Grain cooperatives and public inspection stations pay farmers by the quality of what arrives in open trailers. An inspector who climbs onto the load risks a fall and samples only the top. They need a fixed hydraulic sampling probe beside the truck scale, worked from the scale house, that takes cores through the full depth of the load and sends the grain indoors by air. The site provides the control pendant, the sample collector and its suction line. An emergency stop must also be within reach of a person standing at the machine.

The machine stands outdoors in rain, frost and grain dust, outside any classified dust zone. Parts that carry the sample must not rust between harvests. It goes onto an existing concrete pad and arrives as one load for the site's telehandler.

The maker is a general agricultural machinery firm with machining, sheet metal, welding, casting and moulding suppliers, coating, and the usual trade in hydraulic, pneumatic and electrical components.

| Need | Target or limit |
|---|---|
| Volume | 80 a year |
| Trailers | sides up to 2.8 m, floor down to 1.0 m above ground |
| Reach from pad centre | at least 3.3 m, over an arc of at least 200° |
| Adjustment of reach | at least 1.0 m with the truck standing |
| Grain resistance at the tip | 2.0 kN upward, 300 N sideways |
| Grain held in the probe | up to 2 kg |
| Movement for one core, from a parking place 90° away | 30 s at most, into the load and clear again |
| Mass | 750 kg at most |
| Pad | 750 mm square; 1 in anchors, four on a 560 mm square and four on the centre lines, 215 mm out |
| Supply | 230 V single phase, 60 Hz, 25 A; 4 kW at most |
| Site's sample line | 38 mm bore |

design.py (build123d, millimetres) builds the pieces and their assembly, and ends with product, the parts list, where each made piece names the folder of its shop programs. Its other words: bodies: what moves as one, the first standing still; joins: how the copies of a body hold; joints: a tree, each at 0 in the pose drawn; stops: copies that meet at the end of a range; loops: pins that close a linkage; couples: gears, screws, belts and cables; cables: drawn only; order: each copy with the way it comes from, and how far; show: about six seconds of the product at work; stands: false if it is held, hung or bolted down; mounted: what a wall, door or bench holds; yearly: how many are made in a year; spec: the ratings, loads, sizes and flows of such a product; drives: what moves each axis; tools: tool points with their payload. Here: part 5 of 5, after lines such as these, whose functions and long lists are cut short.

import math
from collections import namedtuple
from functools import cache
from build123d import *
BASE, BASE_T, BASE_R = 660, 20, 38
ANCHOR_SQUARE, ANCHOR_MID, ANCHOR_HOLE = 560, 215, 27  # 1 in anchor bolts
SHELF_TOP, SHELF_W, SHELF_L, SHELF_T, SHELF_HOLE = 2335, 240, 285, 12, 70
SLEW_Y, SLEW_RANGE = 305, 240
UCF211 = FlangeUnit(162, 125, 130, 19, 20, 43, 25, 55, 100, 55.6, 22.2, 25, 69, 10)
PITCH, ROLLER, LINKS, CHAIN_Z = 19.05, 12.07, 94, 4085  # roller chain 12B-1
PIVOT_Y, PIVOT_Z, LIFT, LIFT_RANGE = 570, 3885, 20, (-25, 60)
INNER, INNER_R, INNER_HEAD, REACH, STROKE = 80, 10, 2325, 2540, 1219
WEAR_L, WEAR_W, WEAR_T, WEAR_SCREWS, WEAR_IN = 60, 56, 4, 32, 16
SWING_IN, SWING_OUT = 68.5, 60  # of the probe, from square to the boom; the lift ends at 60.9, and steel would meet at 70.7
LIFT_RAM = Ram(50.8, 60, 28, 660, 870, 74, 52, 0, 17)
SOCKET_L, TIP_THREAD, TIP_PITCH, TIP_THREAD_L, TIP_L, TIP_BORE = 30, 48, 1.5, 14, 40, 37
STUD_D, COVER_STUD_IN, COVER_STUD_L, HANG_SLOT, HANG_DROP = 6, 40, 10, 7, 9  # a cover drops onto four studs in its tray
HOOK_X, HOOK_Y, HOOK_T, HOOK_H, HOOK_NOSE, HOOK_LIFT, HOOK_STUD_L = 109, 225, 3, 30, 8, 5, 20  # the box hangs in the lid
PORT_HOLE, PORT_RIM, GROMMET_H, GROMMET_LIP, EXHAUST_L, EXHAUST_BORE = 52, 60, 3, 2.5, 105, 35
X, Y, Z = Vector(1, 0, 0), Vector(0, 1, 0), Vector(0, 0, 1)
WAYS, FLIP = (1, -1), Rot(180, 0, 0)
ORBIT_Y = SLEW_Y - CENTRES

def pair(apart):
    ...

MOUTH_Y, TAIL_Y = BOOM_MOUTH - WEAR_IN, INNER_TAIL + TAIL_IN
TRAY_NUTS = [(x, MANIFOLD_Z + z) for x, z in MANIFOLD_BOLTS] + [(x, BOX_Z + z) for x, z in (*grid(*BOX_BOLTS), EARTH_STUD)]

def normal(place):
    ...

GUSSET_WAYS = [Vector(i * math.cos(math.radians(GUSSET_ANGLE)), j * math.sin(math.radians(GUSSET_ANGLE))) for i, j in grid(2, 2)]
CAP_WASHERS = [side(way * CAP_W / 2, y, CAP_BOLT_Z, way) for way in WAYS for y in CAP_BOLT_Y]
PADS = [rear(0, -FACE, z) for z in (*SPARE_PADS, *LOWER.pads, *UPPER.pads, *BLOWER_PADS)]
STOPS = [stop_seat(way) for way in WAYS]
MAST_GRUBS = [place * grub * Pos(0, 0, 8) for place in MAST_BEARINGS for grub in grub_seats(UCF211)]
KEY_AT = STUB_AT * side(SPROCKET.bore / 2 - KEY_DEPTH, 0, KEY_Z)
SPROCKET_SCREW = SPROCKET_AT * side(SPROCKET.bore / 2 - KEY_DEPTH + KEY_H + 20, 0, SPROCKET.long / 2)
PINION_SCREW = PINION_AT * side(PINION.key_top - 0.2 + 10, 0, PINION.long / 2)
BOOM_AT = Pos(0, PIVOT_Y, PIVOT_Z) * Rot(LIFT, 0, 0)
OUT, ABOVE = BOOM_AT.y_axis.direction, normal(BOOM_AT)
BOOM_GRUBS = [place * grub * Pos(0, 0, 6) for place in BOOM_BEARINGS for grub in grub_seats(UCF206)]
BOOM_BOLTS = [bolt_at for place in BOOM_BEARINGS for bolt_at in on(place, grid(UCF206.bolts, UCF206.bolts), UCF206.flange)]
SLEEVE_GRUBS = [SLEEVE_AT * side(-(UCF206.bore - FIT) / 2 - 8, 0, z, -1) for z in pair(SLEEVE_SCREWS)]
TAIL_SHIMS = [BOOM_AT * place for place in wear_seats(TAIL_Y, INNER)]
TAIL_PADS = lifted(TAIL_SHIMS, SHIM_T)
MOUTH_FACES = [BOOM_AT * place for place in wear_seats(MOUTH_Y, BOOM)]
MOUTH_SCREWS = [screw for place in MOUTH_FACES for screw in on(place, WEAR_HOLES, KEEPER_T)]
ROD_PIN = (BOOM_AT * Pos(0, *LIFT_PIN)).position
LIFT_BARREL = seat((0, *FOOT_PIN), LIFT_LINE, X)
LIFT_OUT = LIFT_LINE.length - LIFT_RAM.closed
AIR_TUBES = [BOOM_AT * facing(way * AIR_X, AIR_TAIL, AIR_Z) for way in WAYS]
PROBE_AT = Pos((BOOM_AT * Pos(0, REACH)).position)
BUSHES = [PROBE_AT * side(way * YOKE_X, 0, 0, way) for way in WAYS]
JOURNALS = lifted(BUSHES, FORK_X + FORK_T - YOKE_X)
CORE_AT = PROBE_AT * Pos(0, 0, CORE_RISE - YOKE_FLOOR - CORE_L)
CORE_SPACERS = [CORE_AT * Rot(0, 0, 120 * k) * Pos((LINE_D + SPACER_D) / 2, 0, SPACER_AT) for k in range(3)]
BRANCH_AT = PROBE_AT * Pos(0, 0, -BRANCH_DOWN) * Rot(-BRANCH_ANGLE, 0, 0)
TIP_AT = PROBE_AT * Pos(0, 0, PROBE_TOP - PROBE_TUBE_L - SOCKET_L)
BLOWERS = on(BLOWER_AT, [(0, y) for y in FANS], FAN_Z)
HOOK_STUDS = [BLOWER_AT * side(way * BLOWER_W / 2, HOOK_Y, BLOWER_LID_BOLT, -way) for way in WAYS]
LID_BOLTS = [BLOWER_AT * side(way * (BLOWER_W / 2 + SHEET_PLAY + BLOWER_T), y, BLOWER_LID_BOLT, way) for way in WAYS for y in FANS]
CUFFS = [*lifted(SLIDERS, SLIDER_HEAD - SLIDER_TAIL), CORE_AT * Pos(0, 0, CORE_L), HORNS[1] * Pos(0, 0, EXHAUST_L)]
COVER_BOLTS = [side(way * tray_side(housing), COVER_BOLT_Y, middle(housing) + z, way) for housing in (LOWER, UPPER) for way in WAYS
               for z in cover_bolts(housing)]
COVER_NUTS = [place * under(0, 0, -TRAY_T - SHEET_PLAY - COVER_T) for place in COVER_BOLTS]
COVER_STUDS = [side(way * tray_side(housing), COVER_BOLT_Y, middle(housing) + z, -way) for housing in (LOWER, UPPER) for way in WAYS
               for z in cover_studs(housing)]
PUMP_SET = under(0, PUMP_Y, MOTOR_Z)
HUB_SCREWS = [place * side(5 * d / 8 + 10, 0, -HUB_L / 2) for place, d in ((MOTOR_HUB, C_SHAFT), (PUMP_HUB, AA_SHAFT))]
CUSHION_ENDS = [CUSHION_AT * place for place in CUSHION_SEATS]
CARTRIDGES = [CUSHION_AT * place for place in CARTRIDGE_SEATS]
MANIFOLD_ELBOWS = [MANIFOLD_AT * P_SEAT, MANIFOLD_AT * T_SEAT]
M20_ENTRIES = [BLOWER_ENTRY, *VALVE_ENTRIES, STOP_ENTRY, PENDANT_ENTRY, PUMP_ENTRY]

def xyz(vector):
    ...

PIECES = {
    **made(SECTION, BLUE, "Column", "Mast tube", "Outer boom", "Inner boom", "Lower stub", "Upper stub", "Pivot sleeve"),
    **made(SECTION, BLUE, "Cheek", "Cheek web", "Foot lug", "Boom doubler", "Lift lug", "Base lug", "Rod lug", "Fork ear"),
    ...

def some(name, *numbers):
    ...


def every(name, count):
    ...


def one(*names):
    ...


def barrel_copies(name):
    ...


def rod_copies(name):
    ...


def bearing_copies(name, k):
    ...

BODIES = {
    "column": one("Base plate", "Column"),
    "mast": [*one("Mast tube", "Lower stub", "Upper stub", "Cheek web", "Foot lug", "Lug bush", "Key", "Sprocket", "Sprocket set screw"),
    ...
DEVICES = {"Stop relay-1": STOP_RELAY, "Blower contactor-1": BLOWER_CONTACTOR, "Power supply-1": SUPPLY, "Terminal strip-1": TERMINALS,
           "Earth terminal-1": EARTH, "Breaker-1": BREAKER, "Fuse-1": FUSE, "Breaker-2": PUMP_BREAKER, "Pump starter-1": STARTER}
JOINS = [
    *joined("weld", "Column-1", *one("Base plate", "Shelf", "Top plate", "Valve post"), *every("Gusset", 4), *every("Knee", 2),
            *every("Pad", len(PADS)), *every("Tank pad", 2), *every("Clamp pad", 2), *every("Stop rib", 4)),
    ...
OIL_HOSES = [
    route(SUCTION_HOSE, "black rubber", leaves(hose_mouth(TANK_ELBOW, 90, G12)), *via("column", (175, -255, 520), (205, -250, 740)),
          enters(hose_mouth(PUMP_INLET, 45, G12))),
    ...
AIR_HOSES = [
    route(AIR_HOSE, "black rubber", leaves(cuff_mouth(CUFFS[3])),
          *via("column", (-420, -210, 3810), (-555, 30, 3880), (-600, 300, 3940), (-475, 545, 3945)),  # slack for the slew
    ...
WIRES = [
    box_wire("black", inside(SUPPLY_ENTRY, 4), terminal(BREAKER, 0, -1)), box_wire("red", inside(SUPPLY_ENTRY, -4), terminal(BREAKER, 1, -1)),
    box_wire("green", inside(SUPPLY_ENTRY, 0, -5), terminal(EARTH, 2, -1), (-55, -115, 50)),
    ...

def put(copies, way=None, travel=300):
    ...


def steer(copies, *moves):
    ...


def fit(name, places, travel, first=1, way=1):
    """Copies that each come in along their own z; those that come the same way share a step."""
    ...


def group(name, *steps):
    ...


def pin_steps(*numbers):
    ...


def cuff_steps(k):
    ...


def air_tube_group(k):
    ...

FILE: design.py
ORDER = [
    put("Base plate-1"), put("Column-1", Z), *[put(f"Gusset-{k}", way) for k, way in enumerate(GUSSET_WAYS, 1)], put(every("Knee", 2), Y),
    put("Shelf-1", Y), put("Top plate-1", Z), put([*every("Cap ear", 2), "Jack lug-1"], Z),
    put([*every("Pad", len(PADS)), *every("Tank pad", 2), "Valve post-1"], -Y), put([*every("Stop rib", 2), *every("Clamp pad", 2)], X),
    put(some("Stop rib", 3, 4), -X),
    *fit("Stop plate", STOPS, 300),
    *fit("Buffer", STOPS, 300),
    *[steer(f"Buffer nut-{k}", normal(place) * -18, place.x_axis.direction * -200 * way) for k, (place, way) in enumerate(zip(STOPS, WAYS), 1)],

    group("mast", put("Mast tube-1"), put("Mast end-1", -Z), put("Mast end-2", Z), put("Lower stub-1", -Z), put("Upper stub-1", Z),
          put(one("Cheek web", "Foot lug"), Y), put(every("Cheek", 2), Y), put("Lug bush-1", X, 40),
          put(bearing_copies("Mast bearing", 1), -Z), put(bearing_copies("Mast bearing", 2), Z),
          *fit("Mast bearing grub screw", MAST_GRUBS[:2], 100)),
    put("@mast", Y, 700), steer(some("Mast bearing bolt", 1, 3), Z * 58, X * -300), steer(some("Mast bearing bolt", 2, 4), Z * 58, X * 300),
    put(some("Mast bearing bolt", 5, 6, 7, 8), Z), put(every("Mast bearing nut", 8), -Z, 40), *fit("Mast bearing grub screw", MAST_GRUBS[2:], 60, 3),
    group("slew motor", put("Motor plate-1"), put("Jack post-1", Z), put(one("Slew motor case", "Slew motor shaft"), -Z),
          put(some("Slew motor nut", 1, 2), Y), put(some("Slew motor nut", 3, 4), -Y), put(every("Slew motor bolt", 4), Z)),
    group("jack screw", put("Jack screw-1"), put("Jack nut-1", -Y, 40)),
    put("@slew motor", -Z, 100), put(every("Motor plate washer", 4), Z), put(every("Motor plate bolt", 4), Z),
    put("@jack screw", Y, 60), put("Key-1", normal(KEY_AT), 60), put(one("Sprocket", "Pinion"), Z),
    put("Sprocket set screw-1", normal(SPROCKET_SCREW), 60), put("Pinion set screw-1", normal(PINION_SCREW), 60),
    {"put": ["Chain-1"], "in_place": "threaded"},

    group("inner boom", put("Inner boom-1"), put("Boom collar-1", OUT), put("Head plate-1", OUT), put(every("Fork ear", 2), OUT),
          put(one("Rod lug", "Riser"), ABOVE), put("Cross bar-3", ABOVE),
          *fit("Tail shim", TAIL_SHIMS, 60), *fit("Tail pad", TAIL_PADS, 60), put("Swing buffer-1", -ABOVE, 60)),
    *[group(f"gland {k}", put(f"Tube gland-{k}"), put(f"Gland seal-{k}", OUT, 40)) for k in (1, 2)], air_tube_group(1), air_tube_group(2),
    *[group(f"mouth pad {k}", put(f"Mouth pad-{k}"), put(f"Pad shim-{k}", normal(place), 20)) for k, place in enumerate(MOUTH_FACES, 1)],
    group("boom", put("Outer boom-1"), put("Pivot sleeve-1", X), put("Boom doubler-1", -ABOVE), put("Lift lug-1", -ABOVE),
          put(["Base lug-1", "Clamp pad-3", *every("Cross bar", 2)], ABOVE),
          put("Lug bush-2", X, 40), put("@inner boom", OUT, 2000),
          *[steer(f"@mouth pad {k}", OUT * (WEAR_L + 2), normal(place) * 200) for k, place in enumerate(MOUTH_FACES, 1)],
          *fit("Pad keeper", MOUTH_FACES, 30), *fit("Mouth pad screw", MOUTH_SCREWS, 30),
          put(["Twin clamp-3", "Twin clamp cover-3"], ABOVE), put("Twin clamp bolt-3", ABOVE),
          put([*barrel_copies("Boom cylinder"), *rod_copies("Boom cylinder")], ABOVE), *pin_steps(3, 4), put(some("Elbow fitting", 7, 8), ABOVE, 100),
          put("@air tubes 1", ABOVE), put("@air tubes 2", ABOVE), put(every("Clamp bolt", 12), -ABOVE),
          *cuff_steps(1), *cuff_steps(2), put("Tail cuff-1", -OUT, 45), put("Tail cuff clip-1", -OUT, 50)),
    put("@boom", OUT, 400), put(bearing_copies("Boom bearing", 1), X), put(bearing_copies("Boom bearing", 2), -X),
    *fit("Boom bearing bolt", BOOM_BOLTS, 100), put("Pivot shaft-1", X),
    *fit("Boom bearing grub screw", BOOM_GRUBS, 20), *fit("Sleeve set screw", SLEEVE_GRUBS, 150),
    put([*barrel_copies("Lift cylinder"), *rod_copies("Lift cylinder")], LIFT_BARREL.y_axis.direction), *pin_steps(1, 2),
    put("Burst valve-1", X, 100), put(some("Elbow fitting", 5, 6), X, 100), {"put": every("Hose tie", 2), "in_place": "tied"},

    group("return", put("Tank boss-2"), put("Down pipe-1", -Z)),
    group("reservoir", put("Tank shell-1"), put("Tank top-1", Z), put("Tank bottom-1", -Z),
          put("Tank boss-1", Z), put("@return", Z, 450), put("Tank boss-3", X),
          put("Drain boss-1", -Z), put("Drain plug-1", -Z), put("Strainer-1", X), put("Tank elbow-1", X)),
    put("@reservoir", -Y), put(every("Tank bolt", 4), -Y), put(one("Filter head", "Filter canister"), Z, 60), put("Angled fitting-1", Z, 40),
    put("Breather-1", Z),

    group("lower tray", put("Lower tray-1"), *fit("Cover stud", COVER_STUDS[:4], 20, way=-1)),
    group("upper tray", put("Upper tray-1"), *fit("Cover stud", COVER_STUDS[4:], 20, 5, -1), put(every("Tray nut", len(TRAY_NUTS)), Y, 30),
          put("Tray grommet-1", -Y, 30), put([*every("Hose grommet", 6), "Conduit grommet-1", "Roof seal-1"], Z, 30)),
    put("@lower tray", -Y), put("@upper tray", -Y), put(every("Tray bolt", 6), -Y),
    put("Pump bracket-1", -Y), put(every("Bracket bolt", 2), -Y),
    group("pump", put(one("Pump", "Pump shaft")), put(one("Pump hub", "Spider", "Motor hub"), Z, 80), *fit("Hub set screw", HUB_SCREWS[1:], 40, 2)),
    group("pump set", put(one("Pump motor", "Pump motor shaft")), put("Bell housing-1", -Z), put("@pump", -Z),
          *fit("Hub set screw", HUB_SCREWS[:1], 150), put(every("Pump bolt", 2), -Z), put("Conduit fitting-3", Z, 60)),
    put("@pump set", Z, 215), steer(some("Pump motor bolt", 1, 4), Z * -40, X * -300), steer(some("Pump motor bolt", 2, 3), Z * -40, X * 300),
    put("Pump elbow-1", X), put(["Angled fitting-2", "Window plug-1"], -X),

    group("valves", put("Manifold-1"), put(one("Relief valve", "Relief coil"), -Y),
          put(one("Flow control valve", "Port relief valve", "Counterbalance valve"), -Y),
          put([*every("Flow regulator", 2), "Pilot check valve-1"], -Y),
          put(["Directional valve-1", *every("Valve coil", 2), *every("Cylinder valve", 2), *every("Cylinder valve coil", 4)], -Y),
          put(every("Valve screw", 12), -Y), put("Line regulator-1", Z), put([*every("Straight fitting", 6), "Gauge-1"], Z),
          *fit("Elbow fitting", MANIFOLD_ELBOWS, 100)),
    put("@valves", -Y), put(every("Manifold screw", 2), -Y),
    group("cushion valve", put("Cushion valve-1"), *fit("Cushion cartridge", CARTRIDGES, 100), *fit("Straight fitting", CUSHION_ENDS, 100, 7)),
    put("@cushion valve", -Y), put(every("Cushion valve screw", 2), -Y),
    put(some("Elbow fitting", 3, 4), -X), put([*every("Twin clamp", 2), *every("Twin clamp cover", 2)], X), put(every("Twin clamp bolt", 2), X),

    group("control box", put("Control box-1"), *fit("Entry seal", M20_ENTRIES, 20), put(["Inlet seal-1", *every("Small entry seal", 2)], -Z, 20),
          put([*every("Cable gland", 4), "Conduit fitting-1"], Z),
          put(["Cable gland-5", "Conduit fitting-2", *one("Supply inlet", "Pendant socket", "Earth gland", "Box drain")], -Z),
          *fit("Entry nut", M20_ENTRIES, 20, way=-1), put(one("Inlet nut", "Earth gland nut", "Drain nut"), Z, 20),
          put(every("Rail", 2), -Y), put(every("Rail screw", 4), -Y)),
    put("@control box", -Y), put([*every("Control box washer", 4), "Ring terminal-1"], -Y), put(every("Control box screw", 4), -Y),
    put(["Earth stud-1", *DEVICES], -Y),
    put("Control lid-1", -Y), put(every("Control lid screw", 4), -Y),
    put("Stop button base-1", -X), put(every("Stop button screw", 2), -X), put("Cable gland-6", -Y, 30),
    put(one("Stop button lid", "Stop button head"), -X),

    group("blower lid", put("Blower lid-1"), put([*every("Blower spacer", 4), "Vent hood-1"], Y), put(every("Box hook", 2), -Y),
          put(every("Vent louvre", 2), Y, 40), put([*every("Cooling duct", 2), "Lid gasket-1"], -Y),
          put(every("Vent filter", 2), -Y), put(every("Duct seal", 2), -Y)),
    put("@blower lid", -Y), put(every("Spacer bolt", 4), -Y),
    group("divider", put("Divider-1"), put("Divider nut-1", -Z, 20)),

    group("blower box", put("Blower box-1"), put("@divider", Y), put(every("Inlet stub", 2), -Y), put(every("Inlet collar", 2), -Y),
          *fit("Blower box nut", LID_BOLTS, 20, way=-1), *fit("Hook stud", HOOK_STUDS, 30, way=-1),
          put("Divider grommet-1", -Z, 20), put("Ring terminal-2", Z, 20), put("Earth stud-2", Z, 20),
          put(every("Blower gasket", 2), Y), put(every("Port grommet", 2), -X), steer(one("Outlet liner", "Exhaust stub"), X * 135, Y * 200),
          steer([*every("Blower housing", 2), *every("Blower impeller", 2), *every("Blower motor", 2)], X * 25, Y * 200),
          put(every("Ring spacer", 6), Y), put(every("Blower ring", 2), Y), put(every("Blower bolt", 6), -Y),
          put("Blower inlet-1", -X), put("Conduit nut-1", X, 20), *cuff_steps(4)),
    steer("@blower box", Z * HOOK_LIFT, Y * -300), *fit("Blower box bolt", LID_BOLTS, 100), put("Conduit elbow-1", -X, 40),

    group("lower cover", put("Lower cover-1"), *fit("Cover nut", COVER_NUTS[:4], 20)),
    group("upper cover", put("Upper cover-1"), *fit("Cover nut", COVER_NUTS[4:], 20, 5)),
    *[steer(f"@{name} cover", Z * HANG_DROP, Y * -400) for name in ("lower", "upper")], *fit("Cover bolt", COVER_BOLTS, 100),
    put("Cap-1", Z), *fit("Cap washer", CAP_WASHERS, 100), *fit("Cap bolt", CAP_WASHERS, 100),

    group("core", put("Core tube-1"), put("Core flange-1", Z, 60),
          *[put(f"Core spacer-{k}", place.x_axis.direction, 30) for k, place in enumerate(CORE_SPACERS, 1)]),
    group("probe", put("Probe tube-1"), put("Air branch-1", normal(BRANCH_AT)), put("Yoke floor-1", Z), put("Yoke side-1", X), put("Yoke side-2", -X),
          put("Tip socket-1", -Z), put("Probe tip-1", -Z), *fit("Yoke bush", BUSHES, 30, way=-1),
          put("Core gasket-1", Z), put("@core", Z, 2400), put(every("Core bolt", 2), Z), *cuff_steps(3),
          put("Balance cuff-1", normal(BRANCH_AT), 60), put("Cuff clip-5", normal(BRANCH_AT), 90)),
    put("@probe", -Z), *[step for name in ("Yoke journal", "Yoke washer", "Yoke bolt") for step in fit(name, JOURNALS, 100)],
    *[steer(f"Yoke nut-{k}", normal(place) * -15, Z * 100) for k, place in enumerate(JOURNALS, 1)],
]


# ======== The product

def hinge(name, parent, body, at, axis, **more):
    return {"name": name, "type": "hinge", "on": parent, "moves": body, "at": xyz(at), "axis": xyz(axis), **more}


def slide(name, parent, body, at, axis, reach):
    return {"name": name, "type": "slide", "on": parent, "moves": body, "at": xyz(at), "axis": xyz(axis), "range": [round(end, 1) for end in reach]}


def pose(slew, lift, telescope, seconds):
    return {"move": {"slew": slew, "lift": lift, "telescope": telescope, "swing": -lift}, "seconds": seconds}


def air_flow(inlet, outlet):
    """From just inside one mouth to just inside the other; z of both points downstream."""
    return {"of": "air", "bar": AIR_BAR, "in": xyz((inlet * Pos(0, 0, 5)).position), "out": xyz((outlet * Pos(0, 0, -5)).position),
            "bore": EXHAUST_BORE}


AIR_BAR = 0.25
LIFT_TRAVEL = [end - LIFT for end in LIFT_RANGE]
TIP_POINT = xyz((TIP_AT * Pos(0, 0, -TIP_L)).position)

product = {
    "name": "Hydraulic grain truck sampling probe",
    "yearly": 80,
    "pieces": PIECES,
    "bodies": BODIES,
    "joins": JOINS,
    "joints": [
        hinge("slew", "column", "mast", (0, SLEW_Y, SHELF_TOP + UCF211.middle), Z, range=list(pair(SLEW_RANGE))),
        hinge("slew motor", "column", "pinion", (0, ORBIT_Y, CHAIN_Z), Z),
        hinge("lift", "mast", "boom", BOOM_AT.position, X, range=LIFT_TRAVEL),
        hinge("cylinder swing", "mast", "lift barrel", LIFT_BARREL.position, X),
        slide("cylinder stroke", "lift barrel", "lift rod", ROD_PIN, normal(LIFT_BARREL), (-LIFT_OUT, LIFT_RAM.stroke - LIFT_OUT)),
        slide("telescope", "boom", "inner boom", (BOOM_AT * Pos(0, MOUTH_Y)).position, OUT, (0, STROKE)),
        # The probe hangs plumb by its weight. At the top of the lift it swings 8 degrees further in before it meets its buffer.
        hinge("swing", "inner boom", "probe", PROBE_AT.position, X, range=[LIFT - SWING_IN, LIFT + SWING_OUT], slack=True),
        hinge("pump", "column", "pump rotor", PUMP_SET.position, Z),
        hinge("suction blower", "column", "suction rotor", BLOWERS[0].position, Y),
        hinge("clean air blower", "column", "clean air rotor", BLOWERS[1].position, Y),
    ],
    "stops": [
        {"joint": "slew", "at": -SLEW_RANGE / 2, "between": ["Cheek-1", "Buffer-1"]},
        {"joint": "slew", "at": SLEW_RANGE / 2, "between": ["Cheek-2", "Buffer-2"]},
        {"joint": "swing", "at": LIFT - SWING_IN, "between": one("Probe tube", "Swing buffer")},
        {"joint": "telescope", "at": 0, "between": one("Boom cylinder piston", "Boom cylinder barrel")},
        {"joint": "telescope", "at": STROKE, "between": one("Boom cylinder piston", "Boom cylinder barrel")},
    ],
    "loops": [{"between": ["lift rod", "boom"], "at": xyz(ROD_PIN), "axis": xyz(X)}],
    "couples": [{"follows": "slew motor", "drive": "slew", "between": one("Pinion", "Sprocket"), "belt": "Chain-1"}],
    # The pump gives 13.6 L/min to 55 bar, and above that 3.7 L/min to 103 bar: it asks 7.6 N m at most of its motor's 8.2.
    # Slew and lift are rated at 55 bar and run together on 9.5 L/min; the telescope runs in turn. Each peak is a relief valve's setting.
    # Slew: 2 L/min through its regulator, 80 bar at the cushion valve.
    # Telescope: out on 13.6 L/min to 30 bar, 1 / 3.5 of what buckles rod and barrel; in on 6.9 L/min to 60 bar: the same speed and force.
    # No axis has a friction brake: closed ports hold the slew, the counterbalance valve the lift, the pilot check the telescope
    "drives": [
        {"joint": "slew", "by": one("Slew motor case", "Slew motor shaft"), "rated": 700, "peak": 1020, "speed": 12, "brake": True},
        {"joint": "lift", "by": one("Lift cylinder barrel", "Lift cylinder rod"), "rated": 4700, "peak": 8800, "speed": 8, "brake": True},
        {"joint": "telescope", "by": one("Boom cylinder barrel", "Boom cylinder rod"), "rated": 3400, "peak": 3800, "speed": 180, "brake": True},
    ],
    "tools": [{"on": "Probe tip-1", "at": TIP_POINT, "payload_kg": 2}],
    # 230 V single phase, 25 A, from the site's fused isolator: supply inlet > two 16 A breakers with 30 mA RCD, 4 mm2.
    #   Pump motor 1.5 kW, 10 A: second breaker > pump starter > conduit > motor, 2.5 mm2.
    #   Two blowers of 1 kW, 9 A together: first breaker > blower contactor > conduit > coupler > clean air motor > suction motor, 1.5 mm2.
    #   Earth: inlet > earth terminal > all three motors, a stud in the blower box and, by its own gland, one on the upper tray.
    #   Bolts on masked seats bond the rest.
    #   Static: the oil hoses' wire braid bonds the booms, the scrapers the sliding tubes, and conductive cuffs and hoses the probe.
    # 24 V, 2.5 A: first breaker > 2 A fuse > power supply > stop relay > terminal strip.
    #   Six valve coils of 0.33 A, two at a time: pendant socket > terminal strip > a three-core cable to each valve.
    #   Relief coil, 0.6 A: fed through the strip's diodes whenever a valve coil is; at all other times the pump idles to the tank.
    #   Both contactor coils, 0.4 A together, and the stop relay's reset: pendant socket > terminal strip. There are no encoders.
    #   Stop buttons, on the column and on the pendant, lie in series in both channels of the stop relay: its own cable to the first;
    #   four cores > terminal strip > pendant socket to the second. Either, or a pulled plug, drops both contactors and all seven coils.
    # Oil, 13.6 L/min: tank > strainer > pump > manifold and relief > valves > slew motor and cylinders > filter > down pipe > tank.
    # Air: upper blower > +x tubes > probe's branch > tip > core > -x tubes > lower blower, by way of the scale house.
    # The pendant, the collector and the two hoses to it, from the -x air tube's tail and the lower inlet stub, belong to the site
    "cables": [*OIL_HOSES, *AIR_HOSES, *WIRES],
    "order": ORDER,
    "show": [pose(-85, 10, 0, 1.3), pose(-85, 10, STROKE, 1), pose(-85, -28, STROKE, 1.2), pose(-85, 15, STROKE, 1.1), pose(-85, 15, 0, 0.9),
             pose(40, 0, 0, 1.5)],
    "stands": False,
    "mounted": ["Base plate-1"],
    "spec": {
        "grams": 590000,
        "size": [BASE, None, None],
        "mates": [["Base plate-1", f"holes {ANCHOR_SQUARE}"]],
        "volts": 230,
        "watts": 4000,
        "loads": [{"on": "Probe tip-1", "newtons": 2000, "way": xyz(Z), "at": TIP_POINT},
                  {"on": "Probe tip-1", "newtons": 300, "way": xyz(X), "at": TIP_POINT},
                  {"in": "Air tube-1", "bar": AIR_BAR}],
        "flows": [air_flow(AIR_TUBES[0], CUFFS[0]), air_flow(CUFFS[1] * FLIP, AIR_TUBES[1] * FLIP), air_flow(CORE_AT, CUFFS[2])],
    },
}
